We want to build a tethered camera crawler for inspecting sewers and drains. The customers are firms that fit out inspection vans. They already have the reel and the console, and they need a crawler that plugs into them. They work in pipes from 200 to 2000 mm bore, with silt and stepped joints in the big ones. The camera must look square at any point of the wall and keep going round, joint after joint, without being unwound. In large pipes the lens has to come up to at least 300 mm above the floor, raised from the console.

At the far end of its tether the reel gives 48 V and 400 W. The tether ends in a six-pole M24 x 1.5 connector, can drag at 100 N with all 200 m out, and is used to haul back a stuck machine, so allow 1470 N on the tail. In the larger pipes I want 30 m/min on the flat and a 30 degree ramp near the manhole. Keep it under 30 kg and give the crew something to hang it from. It shouldn't be longer than 850 mm without the tether, because it has to turn in the bottom of a one-metre manhole. It must be IP68, with housings that hold 1 bar, from -20 to 55 °C. Crews change worn running gear and shaft seals themselves.

We expect 200 a year and would like to build one for about 6,000 euros, so watch tooling and the number of expensive bought items. We have a general machine shop with lathes, mills, saws, welding and an assembly bench. Around us are suppliers for castings, forgings, sheet metal, bent wire, gears, heat treatment, plastics and rubber moulding, 3D printing, plating, paint and circuit boards.

## Design

**A 200 mm pipe and a 2 m pipe**

The smallest pipe sets the body, the largest sets the wheels and the lift. I budget 22.8 kg, or 224 N. For strength I put 250 N on a single wheel, as if the whole machine stood on it.

Tracks would grip well, but one track height can't serve both a 200 mm bore and a stepped joint in a 2 m one. I choose wheels that change on a common axle end: a 12 mm square and one M8 screw. Three axles a side stand 123 mm apart. In a 200 mm bore all six carry 100 mm wheels. For larger pipes the end axles carry 130 mm wheels. The middle ones stay at 100 mm, because two 130 mm wheels would overlap at that pitch. An extender on the 130 mm hub then takes a bought 230 mm pneumatic tyre. Four of these carry the machine, with 16 mm between front and rear tyre.

In the 200 mm bore, the rounded shoulders of the small tyres put the axles about 16 mm below the pipe's centre. With the lift folded, the beam's top corner lies 93 mm above that centre and 29 mm to the side, so at a radius of 97.8 mm. That leaves 2.2 mm. Everything above the deck is shaped by this.

**Two motors for six wheels**

A motor for each wheel is simple to control, but six gearmotors and their drivers hurt the cost. They don't fit either: a suitable motor with its gearhead is 96 mm long, so two in line across the hull take 192 mm of a 200 mm pipe. I use two 80 W brushless motors, laid lengthwise in tandem.

Each has a 49:1 planetary head and an 18:36 bevel pair, 98:1 in all. From 4800 rpm that gives 49 rpm, about 35 m/min on the large tyres. Rated torque is 80 W / (2π x 80 rev/s) x 98 x 0.7 = 11 N m a side.

- Ramp of 30 degrees: 224 x sin 30° x 0.115 / 2 = 6.4 N m a side.
- Full tether on the flat: 100 x 0.115 / 2 = 5.8 N m a side.
- Skid turn at a friction of 0.6: 0.6 x 224 x 0.123 / 0.292 = 57 N a side, or 6.5 N m.

A chain along each side would need a tensioner in a sealed room. Five equal gears of 41 teeth, module 1.5, need none. Their 61.5 mm pitch is half the axle pitch, and all three axles turn the same way. At the 18 N m peak the tooth force is 18 / 0.03075 = 585 N, about 125 MPa at the root of an 8 mm face. Case-hardened 16MnCr5 takes that easily: it bears about 430 MPa, or 300 MPa in an idler, whose teeth bend both ways. The input shaft carries the torque of a whole side, so its gear is cut in one piece with it.

The large tyre stands 146 mm from the middle plane, and the axle bearings are centred at 31.5 and 57 mm. With 250 N on the tyre the outer bearing sees 250 x 114.5 / 25.5 = 1.1 kN, so it is a 6004 and the inner one a thinner 6904. The axles are stainless 420, hardened and ground, because a lip seal runs on them. That seal goes in from outside behind a retaining ring, so a crew changes it with the gear cover on.

**Housings without tooling**

Hull, deck, gear covers and beam are milled from 6061. A die for the hull would have to be paid off over 200 machines a year, and a sand casting would still need every bearing seat and O-ring face machined, with porosity as a risk at 1 bar. Milling asks for corner radii that a cutter can reach, and for seats that open toward one face. The deck is thinnest over the plug pockets, at 2 mm. Taken as simply supported across the full 52 mm bay, 1 bar gives 0.75 x 0.1 x 52² / 2² = 51 MPa, and 6061-T6 yields at about 240 MPa. The tether socket screws 10 mm deep into the hull's tail, where 1470 N is only a few MPa on the thread.

**Raising the lens without moving it back**

A telescopic column has about 40 mm between deck and folded beam, so 190 mm of lift would take five stages or more. A parallelogram is cheap, but with 276 mm arms it carries the camera back by 276 x (cos 5° - cos 51°) = 101 mm. The tilt axis would then stand behind the leading edge of the front tyres. A scissor with fixed rear pivots lifts straight up, and its arms, rails and guides are flat laser-cut stainless.

From 5 to 51 degrees the beam rises 276 x (sin 51° - sin 5°) = 190 mm. A bought 12 V actuator hangs under the beam and pushes a yoke between the inner arms. Its hardest moment is at the bottom. I estimate 5 kg lifted, so 49 N x 275 / 22.7 (beam and rod travel per radian, in mm) = 590 N, against 1000 N rated. Two torsion springs help there. The whole lift takes 30 mm of rod, about 10 s at 3 mm/s, and the lead screw locks itself.

**Endless roll, limited tilt**

Looking square at the wall takes 90 degrees of tilt, and going round takes endless roll. Roll therefore has a slip ring inside a hollow spindle. A second slip ring for tilt would cost money and width for nothing, so the head's leads pass through a hollow trunnion, and a finger stops the head at 95 degrees each way. Both axes use the same 16 mm gearmotor of 0.3 N m. Gears of 17:39 and 17:32 bring it, after friction, to about 0.6 N m in roll and 0.45 N m in tilt. Tolerance rings slip at 0.9 and 0.7 N m, so that a knock on the camera doesn't break a gearhead. At the gearheads that is 0.39 and 0.37 N m, and their peak is 0.45 N m, so the rings' scatter has to be tested. The camera's rotating seals are X-rings in closed grooves, which hold pressure from either side.

Six lamps stand round the camera on a plate at the beam's front, and four in the head follow the lens. Thermal pads lead the heat of the zoom module and the head's lamps into a finned aluminium head, and a thermistor dims those lamps.

**Cables, assembly and service**

A coiled cable joins the hull's tail to the beam. The actuator's lead slides through a saddle on the scissor's centre pin. Camera and actuator plug in from outside, so either is replaced without opening hull or beam.

Every train shaft gets its bearings on the bench press, then slides into the hull. The motors are lowered in on brackets, against stops that set the bevel mesh. Covers, board and deck follow, then scissor, beam, camera and actuator, and last handle, guard, lifting eye and wheels. The handle is a bent 9 mm rod that folds back over the machine. A thinner rod guards the camera, and it is meant to bend.

**Check against the brief**

The model that follows has no brakes, no camera seals that come out from outside and no taller lift, which are still open below. It can't be released without the brakes.

- 200 mm bore: to be tested. Six 100 mm wheels leave 2.2 mm at the crown of a true bore, so a deposit or a displaced joint will stop it. The parts list holds only two of these wheels, so four more go into the box as a kit. With the 130 mm wheels it fits a 250 mm pipe.
- 2000 mm bore: it drives there, but the lens stays far below the centre. Lighting is to be tested.
- Silt and stepped joints: to be tested. On the large tyres the hull clears the floor by 75 mm, but the small middle wheels only by 65 mm, and the 130 mm wheels, which stay on beside the large tyres, only by 50 mm.
- Lens height: met, 339 mm on the large tyres, where 300 mm is asked.
- View: met near the pipe's centre, with endless roll and 95 degrees of tilt each way. Missed in the largest pipes, where the lens sits so low that it sees the side walls at a slant. A square view in 2000 mm needs a lens 1 m up. Would the buyer accept a slant of about 40 degrees there? Else a taller lift has to be worked out. Looking down from the raised lift, the guard's rod shows in the picture.
- Speed: met, about 35 m/min against 30.
- Ramp and tether: torque is met. Grip needs a friction of 0.58 on the ramp and 0.45 for the tether, to be tested on wet pipe. With the lift folded and the tether slack, I expect it to start rearing near 45 degrees on large tyres, so 40 is their limit.
- Reel and console: the connector has the thread and the six poles asked for. Commands run over RS-485 and the picture as balanced analogue HD. Do the customers' reels and consoles take both? Else the boards have to be adapted.
- Power: to be tested. I limit each drive to 3.4 A. With the converter they take 2 x 3.4 A + 1.2 A, or 384 W at 48 V, which leaves 16 W for losses and the brakes' few watts. At 3.5 A it would be 394 W, with almost nothing left.
- Mass: met. The budget is 22.8 kg and my highest estimate 25.8 kg, both without brakes, to be weighed. The limit of 30 kg leaves 4.2 kg for those.
- Length: met, 751 mm over guard and handle, of 850 mm allowed.
- Hanging: met. At 25.8 kg the bow sees 127 N x 61 mm = 7.7 N m, and lifting gear has to bear four times its load. A 7 mm rod would be at about 229 MPa, too much for that. The 9 mm rod is at about 108 MPa, and four times that, 432 MPa, doesn't break even soft 304, which bears about 515 MPa. With the lift up, the handle meets the lamp plate before it can hang the machine. The hook then goes into a lifting eye, a 6 mm plate on the hull's right side by the tail. Four times the load is 1 kN there, about 12 MPa beside its 20 mm hole. The machine hangs from it nose down and a little askew, so about 0.2 kN of that also bends the plate at the nearer screw, 33 mm away. That makes under 80 MPa in all, far from breaking it.
- Tail pull: to be tested. The hull's thread holds it easily, but the bought connector has to prove it.
- IP68, 1 bar and -20 to 55 °C: to be tested on every machine for leaks, and on the first for heat.
- Running gear and seals: met for wheels and axle seals, which come off from outside. Missed for the camera's shaft seals, which mean taking the camera apart, a workshop job. Two screws free the camera. Would the buyer accept a spare that crews swap on site, refilling the air it shares with the beam? Else these seals need carriers that come out from outside, with a spindle flange and trunnion collars that come off first.
- Cost: not costed. Two drive motors, milled housings and laser-cut arms serve it, but parts and hours have to be priced against the 6,000 euros before release.

Standing still on a steep ramp is missed. Shorted motor windings only slow the machine, so it can creep. It could run into someone at the manhole, so both drive motors need brakes that close without power, at the cost of length in the bay and a few watts. Which brake fits has to be worked out, and the hull with it: the bay has only 8.5 mm left behind the rear motor, and the brake resistor stands 5.6 mm from the front one. They have to slip below the train's peak of 18 N m a side, so that a dead machine can still be hauled back: 2 x 18 / 0.115 = 313 N then turns its large wheels.

design.py (build123d, millimetres) builds the pieces and their assembly, and ends with product, the parts list, where each made piece names the folder of its shop programs. Part 1 of 5:

FILE: design.py
"""Tethered six-wheel pipe inspection crawler with a scissor lift and a roll-and-tilt zoom camera.

x runs to the tail, z up; the middle axle stands at x = 0. The left side is -y.
"""
from functools import cache
from math import acos, asin, atan2, cos, degrees, hypot, pi, radians, sin, sqrt, tan

from build123d import *


SIDES = (-1, 1)
X, Y, Z = Vector(1, 0, 0), Vector(0, 1, 0), Vector(0, 0, 1)
PITCH = {2: 0.4, 2.5: 0.45, 3: 0.5, 4: 0.7, 5: 0.8, 6: 1, 8: 1, 12: 1.5, 16: 1.5, 24: 1.5}  # from M8 up, the fine threads of glands and valves
CLEAR = {2: 2.4, 2.5: 2.9, 3: 3.4, 4: 4.5, 5: 5.5, 6: 6.6, 8: 9}
PRESS, TIGHT, BEARING_FIT, JOURNAL_FIT = 0.04, 0.02, 0.01, 0.012  # interference of turned pins, dowels, bearing seats and m5 journals
RUN, PLAY, SLIDE_FIT = 0.05, 0.1, 0.01  # running clearance, end play, and the clearance of an H7 seat that a bearing slides into
CORD, GROOVE_W, GROOVE_DEEP, GROOVE_OFF = 1.5, 2.2, 1.15, 2.8  # O-ring cord and its groove
GASKET, GASKET_GAP = 0.6, 0.5  # flat gaskets, free and squeezed

# Wheels
TYRE_R, TYRE_W, TYRE_Y, TYRE_BLOCKS, SIDEWALL_RIB_R = 115, 74, 146, 44, 81
AXLE_Z, AXLE_PITCH = TYRE_R, 123
AXLES = (-AXLE_PITCH, 0, AXLE_PITCH)
RIM_R, RIM_HALF, BEAD_R, RIM_BORE, RIM_HUB_R, RIM_WINDOW_R = 61, 32, 50.8, 35, 21, 50.5  # 4 inch bead seat
SPOKES, SPOKE_W, SPOKE_TURN, RIM_WEB, RIM_BACK_WEB, RIM_BOLT_R = 8, 4, -2, 4, 5, 29
VALVE_Z, VALVE_BEND_R, VALVE_R, VALVE_TIP, VALVE_D, VALVE_SLOT = 10, 10, 37, 26, 7.4, 9  # bent tube valve
VALVE_ANGLE = 3.5 * 360 / SPOKES + SPOKE_TURN  # in a window of the outer rim that has no screw
AXLE_D, SHOULDER_D, SQUARE, SQUARE_CORNERS, SQUARE_L, SEAL_LEAD = 20, 18.8, 12, 16.2, 12, 1.6
WHEEL_SCREW_D, WHEEL_SCREW_PITCH, HUB_WASHER = 8, 1.25, (8.4, 21, 4)
HUB_FACE, DRIVE_PIN_R = 85, 18
DRIVE_PIN_L, DRIVE_PIN_OUT, WHEEL_SCREW_HEAD = 12, 5, (13, 5.3)  # pins and hexagon heads (flats, height) are low, and clear the wall of a 200 mm pipe
HUB_Y = HUB_FACE - SQUARE_L
HUB_100, HUB_130 = (60, 57.5, HUB_FACE - 0.5), (84, 63.5, 95)  # diameter; back and face of the tyre
EXTENDER_D, EXTENDER_FLANGE_D, EXTENDER_FLANGE, EXTENDER_SEAT, EXTENDER_BORE = 48, 72, 12, 6, 30
EXTENDER_L = TYRE_Y - RIM_BACK_WEB - HUB_FACE

# Hull and gear trains
HULL_FRONT, HULL_REAR, HULL_Y, HULL_LOW, HULL_TOP = -177, 215, 46, 75, 155
NOTCH_X, NOTCH_Y = -152, 23
TAIL_X, TAIL_Y, TETHER_Z, TAIL_GLAND_X = 245, 22, 131, 224
BAY_FRONT, BAY_REAR, BAY_Y, BAY_FLOOR, BAY_R = -100, 207, 26, 80, 8.5
TRAIN_MODULE, TRAIN_TEETH, TRAIN_W, TRAIN_Y = 1.5, 41, 8, 36
TRAIN_PITCH, TRAIN_HOLE_D, TRAIN_HOLE_R = TRAIN_MODULE * TRAIN_TEETH, 10, 20
TRAIN = [k * TRAIN_PITCH for k in range(-2, 3)]
IDLER_X, INPUT_X = TRAIN[1], TRAIN[3]
CHAMBER_R, CHAMBER_WAIST_R = 33.5, 22
COVER_X, COVER_T, COVER_BOSS_D, COVER_BOSS = 169, 8, 50, HUB_Y - HULL_Y - 0.8
AXLE_BEARING_Y, AXLE_SEAL_Y, AXLE_RELIEF_D, INPUT_D, IDLER_D = 51, 64.5, 31, 17, 12
HULL_BEARING, AXLE_BEARING, INPUT_BEARING, AXLE_SEAL = (AXLE_D, 37, 9), (AXLE_D, 42, 12), (INPUT_D, 30, 7), (AXLE_D, 35, 6)  # bore, outside, width
IDLER_HULL_BEARING, IDLER_BEARING = (IDLER_D, 24, 6), (IDLER_D, 21, 5)
SEAL_CLIP, SEAL_CLIP_Y = (32, 36, 0.6), AXLE_SEAL_Y + AXLE_SEAL[2]  # inside, groove, thickness
COVER_SCREWS = [(x, s * z) for s in SIDES for x, z in ((-157, 28), *((k * TRAIN_PITCH / 2, 33.5) for k in (-3, -1, 1, 3)), (157, 28))]
COVER_DOWEL_X, COVER_JACKS = 164, [(s * 163, s * 14) for s in SIDES]  # two M4 screws jack a cover off
BEVEL_MODULE, PINION_TEETH, WHEEL_TEETH, BEVEL_FACE, BEVEL_BORE = 1.5, 18, 36, 9, 15
MOTOR_Y, MOTOR_D, GEARHEAD_L, MOTOR_L, MOTOR_PILOT, MOTOR_BOLT_R, MOTOR_SHAFT_D = 3, 43, 68, 96, 22, 18, 10
BEVEL_FRONT, BEVEL_BACK, PAD_FRONT, BRACKET_FRONT, MOTOR_FACE = 8, 22.5, 24, 29, 41  # from the apex
PAD_TOP, BRACKET_SHOULDER, BRACKET_TOP, BRACKET_SCREW_Y, MOTOR_SCREW_SINK = 92, 134, 144, 21.5, 3.5
BRACKET_T = MOTOR_FACE - BRACKET_FRONT
BRACKET_XS = [INPUT_X + s * (MOTOR_FACE - BRACKET_T / 2) for s in SIDES]
BRACKET_SCREWS = [(x, s * BRACKET_SCREW_Y) for x in BRACKET_XS for s in SIDES]
DRIVE_BOARD, DRIVE_BOARD_X, DRIVE_BOARD_HOLE_Y = (166, 50), 75, 6
PLUG_ROOM, PLUG_ROOM_DEEP = (24, 50), 2  # in the deck, over the latches of the Micro-Fit plugs, which stand 10.3 high
RESISTOR, RESISTOR_X, RESISTOR_HOLE, RESISTOR_PAD_REAR = (15.8, 21, 5), -89, 6.2, -78  # the brake resistor's TO-247 case
DECK_FRONT, DECK_NOTCH, DECK_STEP, DECK_TOP, DECK_FLOOR, CHANNEL_Y = -143, (-129, 22), 137, 163, 159, 26
DECK_SCREWS = [(x, s * y) for s in SIDES for x, y in ((-124, 28), (-62, 33), (0, 33), (70, 33), (141, 33), (175, 33), (208, 33))]
DECK_VALVE, DECK_ELBOW, DECK_SWITCH = (190, -14), (-42, -19), (-28, 20)
DECK_RELIEF = (190, 14)
DECK_NUT_FLATS = 10  # the corners of the switch's nut clear the bay's wall at any angle

# Scissor lift
PIVOT_X, PIVOT_Z, ARM_L, ARM_W, ARM_T, ARM_END_R = 119, 173, 276, 22, 4, 9
ARM_ANGLE, ARM_FOLDED, ARM_RAISED = 49.5, 5, 51  # folded, the guides lie on the rails
ARM_BOSS_R, LOWER_BOSS_AT, LOWER_BOSS_R = 18, 62, 14
PEG_AT, PEG_D, RIVET_D = 36, 4, 6
CLIP_OPENING, CLIP_WALL, CLIP_W, CLIP_OFF = (25, 8.5), 1.5, 9, 7  # the saddle that the actuator's cable slides in
CABLE_BEND_R, CABLE_BEND = 20, 60  # out of the saddle and into the deck's elbow
RAIL_Y, RAIL_T, RAIL_FRONT, RAIL_TOP, SLIDER_D = 38, 3, -179, 184, 10
RAIL_SLOT, GUIDE_SLOT = (-161, -17), (-160, -54)
RAIL_SCREWS, RAIL_SCREW_Z, LUG_SCREW_X = (-139, -30, 30, 80, 128), 159, -160
PIN_D, SHAFT_D, BUSH_D, BUSH_FLANGE, WELD_PLAY = 8, 11, 10, 1, 0.2
OUTER_Y = RAIL_Y - PLAY - BUSH_FLANGE - ARM_T
INNER_Y = OUTER_Y - PLAY - BUSH_FLANGE - ARM_T
SLIDER_PLAY = 0.4  # takes up the scatter of the sheets' thickness
SLIDER_END = RAIL_Y + RAIL_T + SLIDER_PLAY
TOP_Z = PIVOT_Z + ARM_L * sin(radians(ARM_ANGLE))
SLIDE_X = PIVOT_X - ARM_L * cos(radians(ARM_ANGLE))
CROSS_X, CROSS_Z = (PIVOT_X + SLIDE_X) / 2, (PIVOT_Z + TOP_Z) / 2
YOKE_ALONG, YOKE_OFF, EAR_R, CLEVIS_D = 42, 19, 7, 6
ANCHOR_X, ANCHOR_Z, ACTUATOR_D, ACTUATOR_L, ACTUATOR_HEAD, ROD_D = -139, -22, 24, 200, 62, 15
ANCHOR_FRONT = ANCHOR_X - 10
ANCHOR_PAD_REAR, GUSSET_TOE, GUSSET_Z, ANCHOR_FILLET = -112, -116, -12, 5.5
SPRING_WIRE, SPRING_R, SPRING_PITCH, SPRING_TURNS, SPRING_Y, SPRING_FOOT = 2, 7.5, 3.3, 7, 4, 10  # wound open: the pair fills the shaft between the arms, which keeps the legs on their pegs
COIL_FOOT, COIL_TOP, COIL_R, COIL_QUARTERS = (214, 0, 190), (180, -12, 345), 8, 21  # the coiled cable

# Beam and light plate; heights count from the upper pivots
BEAM_FRONT, BEAM_REAR, BEAM_Y, BEAM_LOW, BEAM_TOP, BEAM_TOP_Y = -179, 166, 41, 10, 27, 29
KEEL_Y, KEEL_Z, LUG_Z, BLOCK_X, BLOCK_Z, GUIDE_LOW = 27, 6, 2, 138, -22, -13
LUGS = ((BEAM_FRONT, -167), (-2, 10), (129.5, BLOCK_X))
GUIDE_SCREWS, GUIDE_SCREW_Z = (-173, 4, 134), 6
LID_FRONT, LID_REAR, LID_Z, LID_SEAT = -172, 125, 19, 22
LID_SCREWS = [(-160 + 89 * k, s * 32) for s in SIDES for k in range(4)]
ROOM_FRONT, ROOM_REAR, ROOM_Y, ROOM_FLOOR, ROOM_R = -166, 116, 23.5, 9, 5.5
BEAM_BOARD, BEAM_BOARD_X, BEAM_BOARD_Z, BEAM_BOARD_HOLES = (120, 44), -50, 14, (44, 13)
PORT_Y, PORT_Z, PORT_D, VENT_X, VENT_Z, LEAD_Z, SONDE_X = 12, 13.5, 6, 148, 2, 12.5, 70
PORT_BORE, PORT_DEEP, REAR_FLANGE_T, REAR_SCREWS = 12, 9, 3, [(s * 12, -3) for s in SIDES]  # the rear camera's screws lie off its middle, so that it fits one way up
BLOCK_SCREWS, SEAM_R, SEAM_DEEP = [(s * 21, -16) for s in SIDES], 1, 0.15
PLUG_X, PLUG_D, PLUG_L, SOCKET_L, WIRE_HOLE, CAMERA_SCREW_Y = -168, 12, 6, 8, (9, 12), 26  # the camera's connector, between its two screws
LIGHT_BACK, LIGHT_FRONT, BEZEL_FRONT, BEZEL_RIM, BEZEL_RECESS = -187.5, -203, -211, 3, 0.8
LIGHT_Y, LIGHT_TOP, LIGHT_TOP_Y, LIGHT_SHOULDER, LIGHT_LOW, ARCH_R = 62, 28, 28, -5, -92, 35.5
LAMP_LINE = ((49, -78), (49, -18), (21, 7))
LAMPS = [(s * y, z) for s in SIDES for y, z in LAMP_LINE]
LAMP_POCKET_W, LAMP_POCKET, LAMP_GLASS_D, LAMP_CONE_D, LAMP_WINDOW_D = 14, 8, 15, 22, 12
LENS_D, LENS_H = 10, 6.5  # the lamps' collimators
BEZEL_SCREWS = [(0, 21), *((s * y, z) for s in SIDES for y, z in ((44, 5), (33, -25), (59, -31.5), (59, -65.5), (38.8, -60), (39.5, -87.5)))]
BEZEL_SEAT, BEZEL_NOTCH_D = 3, 7
LAMP_BOARD_HOLES = [(s * y, z) for s in SIDES for y, z in ((49, -62), (35, -5.5))]
LIGHT_SCREWS, LIGHT_SCREW_SINK, LIGHT_THREAD = [(s * 11, 13) for s in SIDES], 12.5, 9.7  # their heads lie clear under the lamp board
LIGHT_FLUTES, LIGHT_FLUTE_W, LIGHT_FLUTE_X, LIGHT_FLUTE_Y = [-23 - 17 * k for k in range(4)], 10, -200, 58
LIGHT_BEVEL_X, LIGHT_BEVEL, LIGHT_SEAM_Z, LIGHT_HEEL = -197, 30, 6, (-194, -87)

# Camera; heights count from the roll axis
CAMERA_Z, CAMERA_R, CAMERA_Y = -48, 48, 45
FORK_REAR, FORK_TIP, FORK_Y, CHEEK_Y, CHEEK_Z, CHEEK_FRONT, TILT_X, THROAT_R, THROAT_FILLET = -221, -349, 36, 27, 31.6, -330, -307, 49, 8
FORK_GROOVES, FORK_GROOVE_W, FORK_FLUTE_R, FORK_FLUTE_END = ((5.5, 42), (16.5, 39)), 4.5, 2, 38
FORK_SLOPE = ((-279, CHEEK_Z), (-262, 49))
TIP_TAPER_X, TIP_Y, TIP_RIBS, TIP_RIB_R, TIP_RIB_DEEP = -333, 39.5, (-10.5, 0, 10.5), 5, 1.4
CHEEK_SCREWS, CHEEK_SEAT = [(x, s * 23.5) for x in (-322, -292, -226) for s in SIDES], 2.5
FORK_BORE, FORK_FLOOR, FORK_POCKET_X, FORK_POCKET = 58, -232, -253, (52, 30)
FLANGE_D, FLANGE_T, FLANGE_BOLT_R = 88, 3, 39  # a driver reaches the screws past the roll housing
MOUNT_Y, MOUNT_LOW, MOUNT_TOP, MOUNT_FRONT, MOUNT_REAR, MOUNT_COVER_T, MOUNT_WEB = 22, -24, LUG_Z - CAMERA_Z, -187, -165, 3, (-173.2, -171)
MOUNT_EAR_Y, MOUNT_EAR_Z, MOUNT_EAR_REAR = 30, 42, -158
MOUNT_SCREWS, MOUNT_TOP_SCREWS = [(s * y, z) for s in SIDES for y, z in ((17, -17), (18, 22))], [(s * 16, 36.5) for s in SIDES]
MOTOR_LEAD_Y, RISER_X, RISER_DEEP, RING_LEAD, COVER_BOSS_END, CORE_BOSS_D = -9.5, -170.5, 16, (8, 16), -171.5, 10
GEAR_ROOM_R, PINION_ROOM_R, GUARD_LAP, GUARD_WINDOW = 17.2, 8.6, 1, (0, 45)
WIRE_WAY_R, WIRE_WAY_W, WIRE_WAY_END, WIRE_WAY_FLOOR = 11.4, 3.2, -26, -176  # a channel round the pinion's room
ROLL_D, ROLL_FRONT, ROLL_BACK, SPINDLE_D, SPINDLE_END, SPINDLE_BORE = 70, -217.5, MOUNT_FRONT - GASKET_GAP, 17, -166, 12.5
ROLL_BEARINGS, SLEEVE_D, SPINDLE_VENT_X, SLIP_RING_X = (-211, -194), 20, -200, (-193, -173)
CARRIER_D, CARRIER_BORE, CARRIER_RELIEF = 26 - RUN, SLEEVE_D + 0.2, (23, 0.5)  # the roll seal's carrier; the relief's diameter and depth
ROLL_X_RING, ROLL_X_RING_X = (23.1, 2), ROLL_FRONT + 1.5  # the groove of the roll's seal: diameter, width
MAGNET, SENSOR_D, SENSOR_L, SENSOR_LEAD_D = (16, 21, 2), 6, 8, 4.8  # ring magnet (bore, outside, width) and angle sensor of both axes
ROLL_MAGNET_X, ROLL_SENSOR, TILT_SENSOR_X, TILT_SENSOR_SINK = -185, (10.5, 15), TILT_X + 14.5, 4
ROLL_CLUTCH, TILT_CLUTCH, ROLL_CLUTCH_X = (15, 16, 6), (9, 10, 5), -172.5  # tolerance rings: shaft, bore, width
TILT_SWING, STOP_R, STOP_D, FINGER_R, FINGER_W, FINGER_T = 95, 13.5, 3, 14, 6.4, 1.6
STOP_ANGLE = radians(TILT_SWING) + asin((FINGER_W + STOP_D) / 2 / STOP_R)
TILT_STOPS = [(TILT_X - STOP_R * cos(STOP_ANGLE), s * STOP_R * sin(STOP_ANGLE)) for s in SIDES]
FINE_MODULE, FINE_PINION, ROLL_TEETH, IDLER_TEETH, TILT_TEETH, FINE_W = 0.8, 17, 39, 28, 32, 5.4
ROLL_MOTOR_Z = FINE_MODULE * (FINE_PINION + ROLL_TEETH) / 2
TILT_IDLERS = [TILT_X + FINE_MODULE * (TILT_TEETH + k * IDLER_TEETH) / 2 for k in (1, 3)]
TILT_MOTOR_X = TILT_IDLERS[1] + FINE_MODULE * (IDLER_TEETH + FINE_PINION) / 2
FINE_Y, ROLL_GEAR_X, MINI_D, MINI_L, MINI_BOLT = FORK_Y + 0.8, MOUNT_WEB[1] + 0.3, 16, 42, 5.5
TRAIN_BACKLASH, FINE_BACKLASH = 0.09, 0.024  # taken off each gear's teeth
CAMERA_BOARD_D, CAMERA_BOARD_FLAT, CAMERA_BOARD_HOLE = 54, 20, 21
HEAD_R, HEAD_EDGE_R, HEAD_Y, HEAD_FACE = 47.5, 40, 26, -22
VISOR_FRONT, VISOR_Y, VISOR_D, VISOR_EDGE = -38, 26, 94, 3
FIN_GAPS, FIN_GAP_W, FIN_ROOT_R, FIN_SWEEP, FIN_END_R = range(-16, 17, 8), 4.5, 39, 88, 16
VISOR_SCREWS, VISOR_SEAT = [(a * y, b * z) for y, z in ((8, 36), (23.2, 12)) for a in SIDES for b in SIDES], -27
HEAD_POCKET, HEAD_FLOOR, MODULE_SCREW_Z, MODULE_BAR, HEAD_BOARD, VISOR_ROOM = (35.4, 40), 30, 24, (9, 3), (32, 56), 8.5
MODULE, MODULE_SOCKET_X, BARREL_D, BARREL_FRONT = (30, 34), -12, 24, -34
MODULE_PAD, LAMP_PAD, PAD_SQUEEZE = (26, 30, 2.5), (9, 7, 1), 0.2  # thermal pads, and the share that they are squeezed by
HOOD_D, HOOD_FRONT, HOOD_BACK, HOOD_BORE = 34, -41, -33, 23
WINDOW_D, WINDOW_T, WINDOW_BACK = 25, 2, -35.5
SHROUD_D, SHROUD_PITCH, SHROUD_SEAT, SHROUD_FLANGE, SHROUD_LIP, SHROUD_GROOVE_X = 30, 0.5, -27.5, (33.5, 1.5), (22, 1), -30.2
VISOR_BORE = SHROUD_D + 0.2  # polycarbonate shrinks onto aluminium in the cold
TRUNNION_D, PILOT_D, PILOT_Y, SPIGOT_D, SPIGOT_FLAT, SPIGOT_Y, SPIGOT_PRESS = 12, 11.5, 22, 10, 4.4, 18.5, 0.03
TILT_BEARING, TILT_BEARING_Y, TILT_RELIEF_D, TRUNNION_BORE = (TRUNNION_D, 21, 5), FORK_Y - 5.1, 18, TRUNNION_D + 0.2
X_RING, X_RING_Y = (15.1, 2), CHEEK_Y + 0.8  # the groove of the tilt's seal: diameter, width
LEAD_BORE, LEAD_BUSH, LEAD_CLIP, LEAD_CLIP_OFF, LEAD_CLIP_D, LEAD_CLIP_T = 6.5, (6, 10, 3.8), (TILT_X + 32, -2), 6, 4, 0.8  # the way of the head's leads
CHEEK_ROOM_DEEP, LEAD_RECESS = 7, (8, 12, 7.6)  # over the hollow trunnion: radius, length, depth

# Guard and handle
GUARD_D, GUARD_Z, GUARD_FRONT, GUARD_Y, GUARD_NECK_Y, GUARD_JOG_X, GUARD_BEND_R = 6, 91, -370, 58, 37, -254, 9
GUARD_SCREW_Y, GUARD_SCREW_ZS, GUARD_PLATE = 28.5, (112.5, 137.5), (11, 44, 4)
HANDLE_D, HANDLE_X, HANDLE_Z, HANDLE_KNEE_X, HANDLE_DROP, HANDLE_SLOPE, HANDLE_BOW_X, HANDLE_BEND_R = 9, -97, 188, 203, 36, 30, 313, 18
POST_Y, POST_T, POST_FRONT, POST_REAR, POST_TOP, POST_SCREWS = 49, 5, -112, -58, 195, (-104, -76)
EYE_T, EYE_R, EYE_KNEE, EYE_W, EYE_L, EYE_SOCKET = 6, 8.5, 13, 13, 30, 12
SPIRAL_W, SPIRAL_T, SPIRAL_R, SPIRAL_PITCH, SPIRAL_HALVES, SPIRAL_PIN_D, SPIRAL_SLOT = 3, 0.6, 4.5, 1.2, 9, 2, 1.1  # the handle's return springs
SPIRAL_Y, SPIRAL_PIN_X = POST_Y + POST_T + 0.3, SPIRAL_R + (SPIRAL_HALVES * SPIRAL_PITCH + SPIRAL_T + SPIRAL_PIN_D) / 2
HANDLE_Y = SPIRAL_Y + SPIRAL_W + 0.3 + EYE_T / 2
SLEEVE_L, SLEEVE_FLANGE = HANDLE_Y + EYE_T / 2 + 0.8 - POST_Y - POST_T, 2  # the end play takes up the scatter of the bent rod
HANDLE_STOP, HANDLE_SWING = (HANDLE_X + 34, HANDLE_Z - HANDLE_D / 2 - 2), 172  # it lies on a pin, and swings over to the light plate
LIFTING_EYE_X, LIFTING_EYE_R, LIFTING_FOOT_R, LIFTING_HOLE_D, LIFTING_SCREWS = 235, 17, 10, 20, (184, 202)  # on the hull's right side, behind the gear cover

# Boards and their plugs: (which end of the board, place across it)
BOARD_T = 1.6
# The sockets' peg holes: diameter, distance from the board's edge, places across the socket
MICRO_FIT_6, MICRO_FIT_8, MICRO_FIT_ROW, NANO_FIT_8 = (3, 4.85, [0]), (3, 4.85, [-2.35, 2.35]), (3, 4.85, [-5.35, 5.35]), (1.7, 3.45, [-3.75, 3.75])
DRIVE_PLUGS = {"tether": (1, -1.1), "right motor": (1, 16.2), "mast": (1, -16.9), "left motor": (-1, 16.2), "switch": (-1, 3), "brake": (-1, -5.1), "lift": (-1, -16)}
BEAM_PLUGS = {"mast": (1, -2), "sonde": (1, -17.2), "rear camera": (1, 15.2), "lamps": (-1, 14.5), "camera": (-1, -4)}
CAMERA_PLUGS = {"tilt motor": (1, -11.5), "head": (1, -0.5), "tilt sensor": (1, 11)}
HEAD_LEAD, HEAD_LAMPS = (-10.4, 14.5), [(a * 10.5, b * 23) for a in SIDES for b in SIDES]


# Sketches and features that many pieces use

def outline(*corners):
    """A polygon; a third number rounds that corner."""
    with BuildSketch() as sketch:
        with BuildLine():
            Polyline(*[c[:2] for c in corners], close=True)
        make_face()
        for c in corners:
            if len(c) > 2:
                fillet(sketch.vertices().sort_by_distance((c[0], c[1], 0))[0], c[2])
    face = sketch.sketch.face()
    return face if face.normal_at().Z > 0 else -face


def twin(*half):
    """An outline that is symmetric about its second axis."""
    return outline(*half, *[(-c[0], *c[1:]) for c in reversed(half) if c[0]])


def box(u0, u1, v0, v1, r=0):
    return outline(*[(u, v, r) if r else (u, v) for u, v in ((u0, v0), (u1, v0), (u1, v1), (u0, v1))])


def centred(size, r):
    return box(*[s * length / 2 for length in size for s in SIDES], r)


def disc(u, v, r):
    return Face(Wire.make_circle(r, Plane((u, v, 0))))


def belt(a, ra, b, rb):
    """Two circles and the band between their tangents."""
    way, off = atan2(b[1] - a[1], b[0] - a[0]), acos((ra - rb) / hypot(b[0] - a[0], b[1] - a[1]))
    on = lambda c, r, t: (c[0] + r * cos(way + t), c[1] + r * sin(way + t))
    return Face(Wire([Edge.make_three_point_arc(on(a, ra, off), on(a, ra, pi), on(a, ra, -off)), Edge.make_line(on(a, ra, -off), on(b, rb, -off)),
                      Edge.make_three_point_arc(on(b, rb, -off), on(b, rb, 0), on(b, rb, off)), Edge.make_line(on(b, rb, off), on(a, ra, off))]))


def joined(*faces, less=()):
    with BuildSketch() as sketch:
        add(list(faces))
        if less:
            add(list(less), mode=Mode.SUBTRACT)
    return sketch.sketch


def grown(face, by):
    return Face(face.face().outer_wire().offset_2d(by))


def groove(room):
    """The O-ring groove round an opening."""
    return joined(grown(room, GROOVE_OFF + GROOVE_W / 2), less=[grown(room, GROOVE_OFF - GROOVE_W / 2)])


def along_x(sketch, x0, x1, mode=Mode.ADD):
    """Extrudes a sketch in (y, z)."""
    extrude(Plane.YZ.offset(x0) * sketch, x1 - x0, dir=X, mode=mode)


def along_y(sketch, y0, y1, mode=Mode.ADD):
    """Extrudes a sketch in (x, z)."""
    extrude(Plane.XZ.offset(-y0) * sketch, y1 - y0, dir=Y, mode=mode)


def along_z(sketch, z0, z1, mode=Mode.ADD):
    """Extrudes a sketch in (x, y)."""
    extrude(Plane.XY.offset(z0) * sketch, z1 - z0, dir=Z, mode=mode)


def turn(section, axis=Axis.Z, mode=Mode.ADD):
    """Revolves a half section in (radius, place along the axis)."""
    way = axis.direction
    start = X if way != X else Y
    revolve(Plane(axis.position, x_dir=start, z_dir=start.cross(way)) * section, axis, mode=mode)


def steps(*lengths, bore=0, edge=0.3):
    """The half section of a shaft or sleeve from (diameter, from, to), with chamfered ends; a gap between two lengths is a cone."""
    (d0, start, _), (d1, _, end) = lengths[0], lengths[-1]
    skin = dict.fromkeys([(d / 2, z) for d, a, b in lengths for z in (a, b)][1:-1])
    return outline((bore / 2, start), (d0 / 2 - edge, start), (d0 / 2, start + edge), *skin, (d1 / 2, end - edge), (d1 / 2 - edge, end), (bore / 2, end))


def facing(point, way, x_dir=None):
    return Location(Plane(point, x_dir=x_dir, z_dir=way))


def hole(spots, way, d, depth):
    with Locations(*[facing(p, way) for p in spots]):
        Cylinder(d / 2, depth, align=(Align.CENTER, Align.CENTER, Align.MIN), mode=Mode.SUBTRACT)


def tapped(spots, way, d, depth, pitch=None):
    """A blind thread, drilled three pitches deeper."""
    pitch = pitch or PITCH[d]
    hole(spots, way, d, depth)
    hole(spots, way, d - pitch, depth + 3 * pitch)


def cone(spots, way, d, small):
    """A 90 degree countersink or lead-in from d down to the hole's size."""
    with Locations(*[facing(p, way) for p in spots]):
        Cone(d / 2, small / 2, (d - small) / 2, align=(Align.CENTER, Align.CENTER, Align.MIN), mode=Mode.SUBTRACT)


def drill_point(spot, way, d):
    """The 118 degree cone that a jig's drill leaves."""
    with Locations(facing(spot, way)):
        Cone(d / 2, 0, d / 2 / tan(radians(59)), align=(Align.CENTER, Align.CENTER, Align.MIN), mode=Mode.SUBTRACT)


def seat(spots, way, d, depth):
    """A bore with its lead-in."""
    hole(spots, way, d, depth)
    cone(spots, way, d + 0.8, d)


def countersunk(spots, way, d, depth):
    """For an ISO 10642 screw."""
    hole(spots, way, CLEAR[d], depth)
    cone(spots, way, 2.24 * d, CLEAR[d])


def flute(start, end, r):
    """The groove that a ball mill leaves."""
    run = Vector(end) - Vector(start)
    with BuildPart(mode=Mode.PRIVATE) as cutter:
        with BuildSketch(Plane.XZ):
            with BuildLine():
                CenterArc((0, 0), r, -90, 90)
                Polyline((r, 0), (r, run.length), (0, run.length), (0, -r))
            make_face()
        revolve(axis=Axis.Z)
    add(facing(start, run, run.cross(Z) if run.X else X) * cutter.part, mode=Mode.SUBTRACT)


def seam(start, end, out):
    """The path of a ball mill that scores a fine line into a flat face, and runs out at both ends."""
    over, lift = (Vector(end) - Vector(start)).normalized() * 2 * SEAM_R, Vector(out).normalized() * (SEAM_R - SEAM_DEEP)
    return Vector(start) + lift - over, Vector(end) + lift + over


def polar(r, angle, about=(0, 0)):
    return about[0] + r * cos(radians(angle)), about[1] + r * sin(radians(angle))


def ring_of(r, count, first=0):
    return [polar(r, first + 360 * k / count) for k in range(count)]


def flank(module, teeth, backlash):
    """Radii from root to tip, each with half the tooth's angle there; 20 degree involute."""
    pitch_r = module * teeth / 2
    base_r, root_r, tip_r = pitch_r * cos(radians(20)), pitch_r - 1.25 * module, pitch_r + module
    involute = lambda r: tan(a := acos(min(base_r / r, 1))) - a
    low = max(base_r, root_r)
    return [(r, (pi * module / 2 - backlash) / (2 * pitch_r) + involute(pitch_r) - involute(r)) for r in (root_r, low, (low + tip_r) / 2, tip_r)]


def spur(module, teeth, backlash):
    """A gear's outline, with a tooth on +x."""
    root, low, middle, tip = flank(module, teeth, backlash)
    at = lambda point, s, k: Vector(point[0] * cos(2 * pi * k / teeth + s * point[1]), point[0] * sin(2 * pi * k / teeth + s * point[1]))
    edges = []
    for k in range(teeth):
        for s in SIDES:
            edges.append(Edge.make_three_point_arc(at(low, s, k), at(middle, s, k), at(tip, s, k)))
            if low[0] > root[0]:
                edges.append(Edge.make_line(at(root, s, k), at(low, s, k)))
        edges.append(Edge.make_three_point_arc(at(tip, -1, k), at(tip, 0, k), at(tip, 1, k)))
        edges.append(Edge.make_three_point_arc(at(root, 1, k), at(root, 0, k + 0.5), at(root, -1, k + 1)))
    return Face(Wire(edges))


def tip_d(module, teeth):
    return module * (teeth + 2)


def rod(corners, bend_r, d):
    """Round rod along a path; bend_r is one radius, or one for each bend."""
    points, edges = [Vector(c) for c in corners], []
    start = points[0]
    for k, (a, b, c) in enumerate(zip(points, points[1:], points[2:])):
        r, u, v = bend_r[k] if isinstance(bend_r, list) else bend_r, (b - a).normalized(), (c - b).normalized()
        back = r * tan(radians(u.get_angle(v)) / 2)
        if (b - u * back - start).length > 1e-6:
            edges.append(Edge.make_line(start, b - u * back))
        edges.append(Edge.make_tangent_arc(b - u * back, u, start := b + v * back))
    path = Wire([*edges, Edge.make_line(start, points[-1])])
    sweep(Face(Wire.make_circle(d / 2, Plane(points[0], z_dir=points[1] - points[0]))), path)


# Hull

@cache
def chamber():
    """Room for five gears in a row, about the axles' height."""
    with BuildSketch() as sketch:
        with Locations(*[(x, 0) for x in TRAIN]):
            Circle(CHAMBER_R)
        fillet([v for v in sketch.vertices() if abs(v.Y) > 1], CHAMBER_WAIST_R)
    return sketch.sketch.face()


def bay():
    return box(BAY_FRONT, BAY_REAR, -BAY_Y, BAY_Y, BAY_R)


def make_hull():
    with BuildPart() as hull:
        half = [(NOTCH_X, NOTCH_Y, 8.5), (HULL_FRONT, NOTCH_Y), (HULL_FRONT, HULL_Y - 5), (HULL_FRONT + 5, HULL_Y), (HULL_REAR - 5, HULL_Y),
                (HULL_REAR, HULL_Y - 5), (HULL_REAR, TAIL_Y, 8.5), (TAIL_X, TAIL_Y)]  # the inside corners are the cutter's
        along_z(outline(*half, *[(c[0], -c[1], *c[2:]) for c in reversed(half)]), HULL_LOW, HULL_TOP)
        along_y(box(HULL_REAR, TAIL_X, HULL_LOW, 2 * TETHER_Z - HULL_TOP), -HULL_Y, HULL_Y, Mode.SUBTRACT)
        along_y(outline((HULL_FRONT, HULL_LOW), (HULL_FRONT + 9, HULL_LOW), (HULL_FRONT, HULL_LOW + 9)), -HULL_Y, HULL_Y, Mode.SUBTRACT)
        along_z(bay(), PAD_TOP, HULL_TOP, Mode.SUBTRACT)
        wells = ((RESISTOR_PAD_REAR, INPUT_X - MOTOR_FACE), (INPUT_X - PAD_FRONT, INPUT_X + PAD_FRONT), (INPUT_X + MOTOR_FACE, BAY_REAR))
        along_z(joined(*[box(a, b, -BAY_Y, BAY_Y, BAY_R) for a, b in wells]), BAY_FLOOR, PAD_TOP, Mode.SUBTRACT)  # motor brackets and brake resistor stand on the pads between them
        along_z(joined(*[box(INPUT_X + s * PAD_FRONT, INPUT_X + s * BRACKET_FRONT, -8, 8) for s in SIDES]), PAD_TOP, PAD_TOP + 3)  # these stops set the bevel gears' mesh
        tapped([(x, y, PAD_TOP) for x, y in BRACKET_SCREWS], -Z, 4, 9.5)
        tapped([(RESISTOR_X, 0, PAD_TOP)], -Z, 3, 6.5)
        for s in SIDES:
            inward = Y * -s
            along_y(Pos(0, AXLE_Z) * chamber(), s * TRAIN_Y, s * HULL_Y, Mode.SUBTRACT)
            axles = [(x, s * TRAIN_Y, AXLE_Z) for x in AXLES]
            seat(axles, inward, HULL_BEARING[1] + SLIDE_FIT, HULL_BEARING[2])  # bearings 6904
            hole(axles, inward, AXLE_RELIEF_D, TRAIN_Y)  # right through, for lightness
            seat([(INPUT_X, s * TRAIN_Y, AXLE_Z)], inward, INPUT_BEARING[1] + SLIDE_FIT, INPUT_BEARING[2])  # bearing 6903
            hole([(INPUT_X, s * TRAIN_Y, AXLE_Z)], inward, 25, TRAIN_Y - BAY_Y)
            seat([(IDLER_X, s * TRAIN_Y, AXLE_Z)], inward, IDLER_HULL_BEARING[1] + SLIDE_FIT, IDLER_HULL_BEARING[2])  # bearing 6901
            hole([(IDLER_X, s * TRAIN_Y, AXLE_Z)], inward, 19, IDLER_HULL_BEARING[2] + 1)
            tapped([(x, s * HULL_Y, AXLE_Z + z) for x, z in COVER_SCREWS], inward, 4, 9.5)
            hole([(t * COVER_DOWEL_X, s * HULL_Y, AXLE_Z) for t in SIDES], inward, 4, 8)
        tapped([(x, y, HULL_TOP) for x, y in DECK_SCREWS], -Z, 3, 7)
        tapped([(HULL_FRONT, s * GUARD_SCREW_Y, z) for s in SIDES for z in GUARD_SCREW_ZS], X, 5, 13.5)
        tapped([(x, HULL_Y, AXLE_Z) for x in LIFTING_SCREWS], -Y, 5, 11.5)
        hole([(TAIL_X, 0, TETHER_Z)], -X, 24, 12)  # tether socket, M24 x 1.5
        hole([(TAIL_X, 0, TETHER_Z)], -X, 24 - PITCH[24], TAIL_X - BAY_REAR)
        hole([(TAIL_GLAND_X, 0, HULL_TOP)], -Z, 12, 9)  # gland, M12 x 1.5
        hole([(TAIL_GLAND_X, 0, HULL_TOP)], -Z, 12 - PITCH[12], HULL_TOP - TETHER_Z)
    return hull.part


def make_gear_cover(jack_holes=True):
    """z = 0 is the face on the hull."""
    high = (HULL_TOP - HULL_LOW) / 2
    with BuildPart() as cover:
        along_z(twin((COVER_X - 9, -high), (COVER_X, 9 - high), (COVER_X, high - 9), (COVER_X - 9, high)), 0, COVER_T)
        chamfer(cover.edges().filter_by(Axis.X).group_by(Axis.Z)[-1], 2.5)
        along_z(joined(*[box(x - 16, x + 16, -23, 23, 3) for x in (IDLER_X, INPUT_X)]), COVER_T, COVER_T + 2)
        along_z(joined(*[disc(x, 0, COVER_BOSS_D / 2) for x in AXLES]), COVER_T, COVER_BOSS)
        axles = [(x, 0, 0) for x in AXLES]
        seat(axles, Z, AXLE_BEARING[1] + SLIDE_FIT, AXLE_BEARING_Y + AXLE_BEARING[2] - HULL_Y)  # bearings 6004
        hole(axles, Z, AXLE_RELIEF_D, COVER_BOSS)
        seat([(x, 0, COVER_BOSS) for x in AXLES], -Z, AXLE_SEAL[1] - BEARING_FIT, HULL_Y + COVER_BOSS - AXLE_SEAL_Y)  # the seals are changed from outside, with the cover on
        hole([(x, 0, SEAL_CLIP_Y - HULL_Y) for x in AXLES], Z, SEAL_CLIP[1], SEAL_CLIP[2] + PLAY)
        for x, (_, d, width), relief in ((IDLER_X, IDLER_BEARING, 17), (INPUT_X, INPUT_BEARING, 25)):  # bearings 6801 and 6903
            seat([(x, 0, 0)], Z, d + SLIDE_FIT, width)
            hole([(x, 0, 0)], Z, relief, width + 1)
        hole([(x, y, COVER_T) for x, y in COVER_SCREWS], -Z, CLEAR[4], COVER_T)
        hole([(x, y, COVER_T) for x, y in COVER_SCREWS], -Z, 8, 4)
        if jack_holes:
            hole([(x, y, COVER_T) for x, y in COVER_JACKS], -Z, 4, COVER_T)
        along_z(groove(chamber()), 0, GROOVE_DEEP, Mode.SUBTRACT)
        hole([(-COVER_DOWEL_X, 0, 0)], Z, 4, COVER_T)
        along_z(belt((COVER_DOWEL_X - 0.5, 0), 2, (COVER_DOWEL_X + 0.5, 0), 2), 0, COVER_T, Mode.SUBTRACT)  # the second dowel only clocks it
    return cover.part


def make_deck():
    notch_x, notch_y = DECK_NOTCH
    with BuildPart() as deck:
        half = [(notch_x, notch_y, 6.5), (DECK_FRONT, notch_y), (DECK_FRONT, RAIL_Y), (HULL_REAR, RAIL_Y, 4)]
        along_z(outline(*half, *[(c[0], -c[1], *c[2:]) for c in reversed(half)]), HULL_TOP, DECK_FLOOR)
        for s in SIDES:
            along_z(outline((DECK_FRONT, s * RAIL_Y), (DECK_FRONT, s * notch_y), (-117, s * notch_y, 3), (-110, s * CHANNEL_Y, 7), (DECK_STEP, s * CHANNEL_Y), (DECK_STEP, s * RAIL_Y)), DECK_FLOOR, DECK_TOP)
            tapped([(x, s * RAIL_Y, RAIL_SCREW_Z) for x in (*RAIL_SCREWS, *POST_SCREWS)], Y * -s, 4, 8)
        along_z(groove(bay()), HULL_TOP, HULL_TOP + GROOVE_DEEP, Mode.SUBTRACT)
        along_z(joined(*[Pos(DRIVE_BOARD_X + s * DRIVE_BOARD[0] / 2, 0) * centred(PLUG_ROOM, 6.5) for s in SIDES]), HULL_TOP, HULL_TOP + PLUG_ROOM_DEEP, Mode.SUBTRACT)
        hole([(x, y, DECK_TOP) for x, y in DECK_SCREWS], -Z, CLEAR[3], DECK_TOP - HULL_TOP)
        hole([(x, y, DECK_TOP) for x, y in DECK_SCREWS], -Z, 6.5, DECK_TOP - DECK_FLOOR)
        # Plain holes: each fitting is dropped in, aimed, and drawn down onto its O-ring by a nut
        hole([(x, y, DECK_FLOOR) for x, y in (DECK_VALVE, DECK_ELBOW, DECK_SWITCH)], -Z, 8.2, DECK_FLOOR - HULL_TOP)
        hole([(*DECK_RELIEF, DECK_FLOOR)], -Z, 12.2, DECK_FLOOR - HULL_TOP)
    return deck.part


def make_motor_bracket():
    """The origin lies on the motor's face at the hull's middle."""
    half, foot, shoulder, top = BAY_Y - PLAY / 2, PAD_TOP - AXLE_Z, BRACKET_SHOULDER - AXLE_Z, BRACKET_TOP - AXLE_Z
    with BuildPart() as bracket:
        along_x(twin((half - 0.5, foot), (half, foot + 0.5), (half, shoulder), (12, shoulder, 4.5), (12, top - 2)), -BRACKET_T, 0)
        along_z(joined(*[disc(-BRACKET_T / 2, s * DRIVE_BOARD_HOLE_Y, 3.5) for s in SIDES]), top - 2, top)
        seat([(-BRACKET_T, MOTOR_Y, 0)], X, 26 - BEARING_FIT, 5)  # the pinion's bearing 6803
        seat([(0, MOTOR_Y, 0)], -X, MOTOR_PILOT, BRACKET_T)  # the gearhead's pilot
        bolts = [(-BRACKET_T, MOTOR_Y + y, z) for y, z in ring_of(MOTOR_BOLT_R, 4, 45)]
        hole(bolts, X, CLEAR[3], BRACKET_T)
        hole(bolts, X, 6, MOTOR_SCREW_SINK)
        hole([(-BRACKET_T / 2, s * BRACKET_SCREW_Y, foot) for s in SIDES], Z, CLEAR[4], shoulder - foot)
        tapped([(-BRACKET_T / 2, s * DRIVE_BOARD_HOLE_Y, top) for s in SIDES], -Z, 3, 7.5)
    return bracket.part


def make_brake_resistor():
    """The origin lies under its screw; the leads point to -y."""
    wide, long, high = RESISTOR
    with BuildPart() as resistor:
        along_z(box(-wide / 2, wide / 2, RESISTOR_HOLE - long, RESISTOR_HOLE), 0, high)
        along_z(joined(*[box(s * 4.5, s * 5.7, RESISTOR_HOLE - long - 4, RESISTOR_HOLE - long) for s in SIDES]), 2.4, 3)
        hole([(0, 0, 0)], Z, CLEAR[3], high)
    return resistor.part


# Drive train; z on shafts, gears and wheels counts from the robot's middle plane

GEAR_Y = TRAIN_Y + 1
AXLE_COLLAR_D, COLLAR_D, CLIP_Y, MOTOR_KEY_W, MOTOR_KEY_TOP = 24, 20, MOTOR_Y + BEVEL_FRONT - 1.4, 3, MOTOR_SHAFT_D / 2 + 1.2
# Keys DIN 6885: width, length, place, floor
IDLER_KEY = (4, 10, (TRAIN_Y + HULL_Y) / 2, IDLER_D / 2 - 2.5)
AXLE_KEY = (6, 12, (GEAR_Y + AXLE_BEARING_Y) / 2, AXLE_D / 2 - 3.5)
BEVEL_KEY = (5, 14, MOTOR_Y + (BEVEL_FRONT + BEVEL_BACK) / 2, BEVEL_BORE / 2 - 3)
KEYWAY_DEEP = {4: 1.8, 5: 2.3, 6: 2.8}
AXLE_JOURNALS = [(AXLE_D, TRAIN_Y - HULL_BEARING[2], TRAIN_Y), (AXLE_D, GEAR_Y, HUB_Y - SEAL_LEAD)]
INPUT_JOURNALS = [(BEVEL_BORE - 0.01, CLIP_Y - 2, MOTOR_Y + BEVEL_BACK), (INPUT_D + JOURNAL_FIT, MOTOR_Y + BEVEL_BACK, TRAIN_Y), (INPUT_D + JOURNAL_FIT, HULL_Y, HULL_Y + INPUT_BEARING[2])]
TRAIN_HOLES = ring_of(TRAIN_HOLE_R, 8, 22.5)


def keyseat(width, length, place, floor):
    along_x(belt((0, place - (length - width) / 2), width / 2, (0, place + (length - width) / 2), width / 2), floor, floor + width, Mode.SUBTRACT)


def axle_blank(stock=0):
    """A cone leads the seal onto its track, and ends in the shoulder that the hub is drawn against."""
    inner, (d, start, end) = [(d + 2 * stock, start, end) for d, start, end in AXLE_JOURNALS]
    track = (d, start, end - 2 * stock * SEAL_LEAD / (AXLE_D - SHOULDER_D))
    with BuildPart() as blank:
        turn(steps(inner, (AXLE_COLLAR_D, TRAIN_Y, GEAR_Y), track, (SHOULDER_D, HUB_Y, HUB_Y), (SQUARE_CORNERS, HUB_Y, HUB_FACE - 0.5), edge=0.8 + stock))
        tapped([(0, 0, HUB_FACE - 0.5)], -Z, WHEEL_SCREW_D, 18.5, WHEEL_SCREW_PITCH)
    return blank.part


def make_axle(stock=0):
    """Hardened, and ground for the bearings and the seal; stock is what the wheel takes off."""
    with BuildPart() as axle:
        add(axle_blank(stock))
        along_z(joined(disc(0, 0, AXLE_D), less=[box(*[s * (SQUARE - RUN) / 2 for s in SIDES * 2])]), HUB_Y, HUB_FACE, Mode.SUBTRACT)
        keyseat(*AXLE_KEY)
    return axle.part


def idler_shaft_blank():
    with BuildPart() as blank:
        turn(steps((IDLER_D, TRAIN_Y - IDLER_HULL_BEARING[2], TRAIN_Y), (15, TRAIN_Y, GEAR_Y), (IDLER_D, GEAR_Y, HULL_Y + IDLER_BEARING[2]), edge=0.5))
    return blank.part


def make_idler_shaft():
    with BuildPart() as shaft:
        add(idler_shaft_blank())
        keyseat(*IDLER_KEY)
    return shaft.part


GEAR_RIM = (tip_d(TRAIN_MODULE, TRAIN_TEETH), GEAR_Y, GEAR_Y + TRAIN_W)


def cut_train_teeth():
    along_z(spur(TRAIN_MODULE, TRAIN_TEETH, TRAIN_BACKLASH), 0, HUB_Y, Mode.INTERSECT)
    hole([(x, y, GEAR_Y) for x, y in TRAIN_HOLES], Z, TRAIN_HOLE_D, TRAIN_W)


def input_shaft_blank(stock=0):
    (d, start, end), inner, outer = [(d + 2 * stock, start, end) for d, start, end in INPUT_JOURNALS]
    with BuildPart() as blank:
        turn(steps((d, start, CLIP_Y), (12, CLIP_Y, CLIP_Y + 1.35), (d, CLIP_Y + 1.35, end), inner, (COLLAR_D, TRAIN_Y, GEAR_Y), GEAR_RIM,
                   (COLLAR_D, GEAR_RIM[2], HULL_Y - PLAY), (outer[0], HULL_Y - PLAY, outer[2]), edge=0.5 + stock))
    return blank.part


def keyed_input_shaft(stock=0):
    with BuildPart() as shaft:
        add(input_shaft_blank(stock))
        keyseat(*BEVEL_KEY)
    return shaft.part


def make_input_shaft():
    """In one piece with its gear, since it carries the torque of a whole side."""
    with BuildPart() as shaft:
        add(keyed_input_shaft())
        cut_train_teeth()
    return shaft.part


IDLER_HUB = (IDLER_D, (14.8, GEAR_RIM[2], HULL_Y - PLAY))  # bore, then lengths
AXLE_HUB = (AXLE_D, (29, GEAR_RIM[2], AXLE_BEARING_Y - 1), (25, AXLE_BEARING_Y - 1, AXLE_BEARING_Y - PLAY))

def train_gear_blank(bore, *lengths, stock=0):
    with BuildPart() as blank:
        turn(steps(GEAR_RIM, *lengths, bore=bore - 2 * stock, edge=0.2))
        cone([(0, 0, GEAR_Y)], Z, bore + 0.8, bore - 2 * stock)
    return blank.part


def keyway(bore, width, start, end):
    along_z(box(0, bore / 2 + KEYWAY_DEEP[width], -width / 2, width / 2), start, end, Mode.SUBTRACT)


def train_gear(sizes, key_sizes):
    with BuildPart() as gear:
        add(train_gear_blank(*sizes))
        cut_train_teeth()
        keyway(sizes[0], key_sizes[0], TRAIN_Y, HUB_Y)
    return gear.part


def make_train_gear():
    return train_gear(IDLER_HUB, IDLER_KEY)


def make_axle_gear():
    return train_gear(AXLE_HUB, AXLE_KEY)


def bevel(teeth, mate, first, *lengths):
    """A straight bevel gear on a hub of these lengths, with its apex at the origin; its first gap lies that many pitches from +x."""
    angle, far = atan2(teeth, mate), BEVEL_MODULE * hypot(teeth, mate) / 2
    near = 1 - BEVEL_FACE / far
    virtual = teeth / cos(angle)
    at = lambda rise, size: (size * (far * sin(angle) + rise * cos(angle)), size * (far * cos(angle) - rise * sin(angle)))
    heel, toe = at(-2 * BEVEL_MODULE, 1), at(-2 * BEVEL_MODULE, near)
    turn(outline((0, toe[1]), toe, at(BEVEL_MODULE, near), at(BEVEL_MODULE, 1), heel, (0, heel[1])))
    gap = [(r * cos(pi / virtual - a) - BEVEL_MODULE * virtual / 2, r * sin(pi / virtual - a)) for r, a in flank(BEVEL_MODULE, virtual, 0.15)]
    gap = [gap[0], *[p for p in gap[1:] if p != gap[0]], (gap[-1][0] + 0.3, gap[-1][1] + 0.2)]
    section = lambda size: Wire.make_polygon([(at(rise, size)[0], s * half * size, at(rise, size)[1]) for s in SIDES for rise, half in gap[::s]])
    cutter = Solid.make_loft([section(near - 0.03), section(1.05)], ruled=True)
    add([cutter.rotate(Axis.Z, 360 * (k + first) / teeth) for k in range(teeth)], mode=Mode.SUBTRACT)
    turn(steps(*lengths))


def make_bevel_wheel():
    with BuildPart() as wheel:
        bevel(WHEEL_TEETH, PINION_TEETH, 0, (26, BEVEL_FRONT, BEVEL_BACK))
        hole([(0, 0, 0)], Z, BEVEL_BORE, BEVEL_BACK)
        keyway(BEVEL_BORE, BEVEL_KEY[0], 0, BEVEL_BACK)
    return wheel.part


def make_bevel_pinion():
    """Its hub runs in a bearing of its own, which takes the tooth force off the gearhead."""
    with BuildPart() as pinion:
        bevel(PINION_TEETH, WHEEL_TEETH, 0.5, (19.5, BRACKET_FRONT - 2, BRACKET_FRONT), (17 + JOURNAL_FIT, BRACKET_FRONT, MOTOR_FACE - 2.5))
        along_z(joined(disc(0, 0, MOTOR_SHAFT_D / 2), box(-MOTOR_KEY_W / 2, MOTOR_KEY_W / 2, 0, MOTOR_KEY_TOP + 0.2)), 0, MOTOR_FACE, Mode.SUBTRACT)
    return pinion.part


def make_drive_motor():
    """Three-stage planetary head, flat motor and its cap; z = 0 is the mounting face."""
    with BuildPart() as motor:
        turn(steps((MOTOR_PILOT - 0.03, -2, 0), (MOTOR_D - 1, 0, GEARHEAD_L), (MOTOR_D, GEARHEAD_L, MOTOR_L - 4), (36, MOTOR_L - 4, MOTOR_L), edge=0.5))
        hole([(0, 0, -2)], Z, MOTOR_SHAFT_D + PLAY, 14)
        hole([(0, 0, 8)], Z, 14 + PLAY, 4)
        hole([(x, y, 0) for x, y in ring_of(MOTOR_BOLT_R, 4, 45)], Z, 3, 10)
    return motor.part


def make_drive_motor_shaft():
    with BuildPart() as shaft:
        turn(steps((MOTOR_SHAFT_D, -21, 8 + PLAY), (14, 8 + PLAY, 12 - PLAY)))
        along_y(belt((0, -17.5), MOTOR_KEY_W / 2, (0, -4.5), MOTOR_KEY_W / 2), 0, MOTOR_KEY_TOP)
    return shaft.part


# Wheels

def hub_blank(d, back, face):
    """A disc in a drum that carries the tyre from its back to its face; the drum reaches over the cover's boss."""
    with BuildPart() as blank:
        turn(steps((d, back - 0.5, face + 0.5), bore=SQUARE, edge=0.5))
        hole([(0, 0, HUB_Y)], -Z, d - 8, HUB_Y)
        hole([(0, 0, HUB_FACE)], Z, d - 8, HUB_Y)
    return blank.part


DRIVE_PINS = ring_of(DRIVE_PIN_R, 4, 45)


def hub(*sizes):
    """Either hub fits any axle. Four pins in its face drive the extender of a large wheel."""
    with BuildPart() as part:
        add(hub_blank(*sizes))
        along_z(box(*[s * SQUARE / 2 for s in SIDES * 2]), HUB_Y, HUB_FACE, Mode.SUBTRACT)
        hole([(x, y, HUB_FACE) for x, y in DRIVE_PINS], -Z, 5 - TIGHT, 9)
    return part.part


def make_hub_100():
    return hub(*HUB_100)


def make_hub_130():
    with BuildPart() as part:
        add(hub(*HUB_130))
        turn(box(EXTENDER_D / 2, HUB_130[0] / 2 - 4, HUB_Y + 5, HUB_FACE), mode=Mode.SUBTRACT)
    return part.part


def small_tyre(skin, carcass, grooves, start, end):
    """Tread grooves run out along the axis, so that the tyre leaves its mould."""
    with BuildPart() as tread:
        turn(skin)
        along_z(grooves, start, end, Mode.SUBTRACT)
    with BuildPart() as tyre:
        turn(carcass)
        add(tread.part)
    return tyre.part


def make_tyre_100():
    bore, back, face = HUB_100[0] / 2, *HUB_100[1:]
    section = lambda r: outline((bore, back), (r, back), (r - 1, face, r - bore - 3), (bore, face))
    with BuildSketch() as slots:
        add([belt(a, 1.5, b, 1.5) for s in SIDES for a, b in zip(ring_of(34, 12), ring_of(56, 12, s * 24))])
        fillet([v for v in slots.vertices() if 36 < hypot(v.X, v.Y) < 53], 1)
    return small_tyre(section(50), outline((bore, back), (46.5, back), (45.5, face, 13), (bore, face)), slots.sketch, back + 3, face)


def make_tyre_130():
    bore, back, face = HUB_130[0] / 2, *HUB_130[1:]
    section = lambda r, edge: outline((bore, back), (r, back), (r - 1.5, face, edge), (bore, face))
    slots = [belt(a, 3.5, b, 4.5) for a, b in zip(ring_of(52, 20), ring_of(70, 20))]
    return small_tyre(section(65, 12), section(59, 9), joined(*slots), back + 7, face)


def extender_blank():
    """z = 0 is the face on the hub. The seat is thin, so that one screw and washer hold a hub with or without it."""
    with BuildPart() as blank:
        turn(steps((EXTENDER_D, 0, EXTENDER_L - EXTENDER_FLANGE), (EXTENDER_FLANGE_D, EXTENDER_L - EXTENDER_FLANGE, EXTENDER_L),
                   (RIM_BORE - RUN, EXTENDER_L, EXTENDER_L + RIM_BACK_WEB + RIM_WEB), bore=CLEAR[WHEEL_SCREW_D], edge=0.6))
        hole([(0, 0, EXTENDER_SEAT)], Z, HUB_WASHER[1] + 2, EXTENDER_L)
        hole([(0, 0, 2 * EXTENDER_SEAT)], Z, EXTENDER_BORE, EXTENDER_L)
    return blank.part


RIM_BOLTS = ring_of(RIM_BOLT_R, 4, 180 / SPOKES + SPOKE_TURN)


def make_extender():
    with BuildPart() as extender:
        add(extender_blank())
        hole([(x, y, 0) for x, y in DRIVE_PINS], Z, 5.2, 9)
        hole([(x, y, EXTENDER_L) for x, y in RIM_BOLTS], -Z, 6, EXTENDER_FLANGE)
    return extender.part


RIM_LIP = [(BEAD_R, 0), (BEAD_R, RIM_HALF - 7), (RIM_R, RIM_HALF - 4.5), (RIM_R, RIM_HALF, 2.5)]
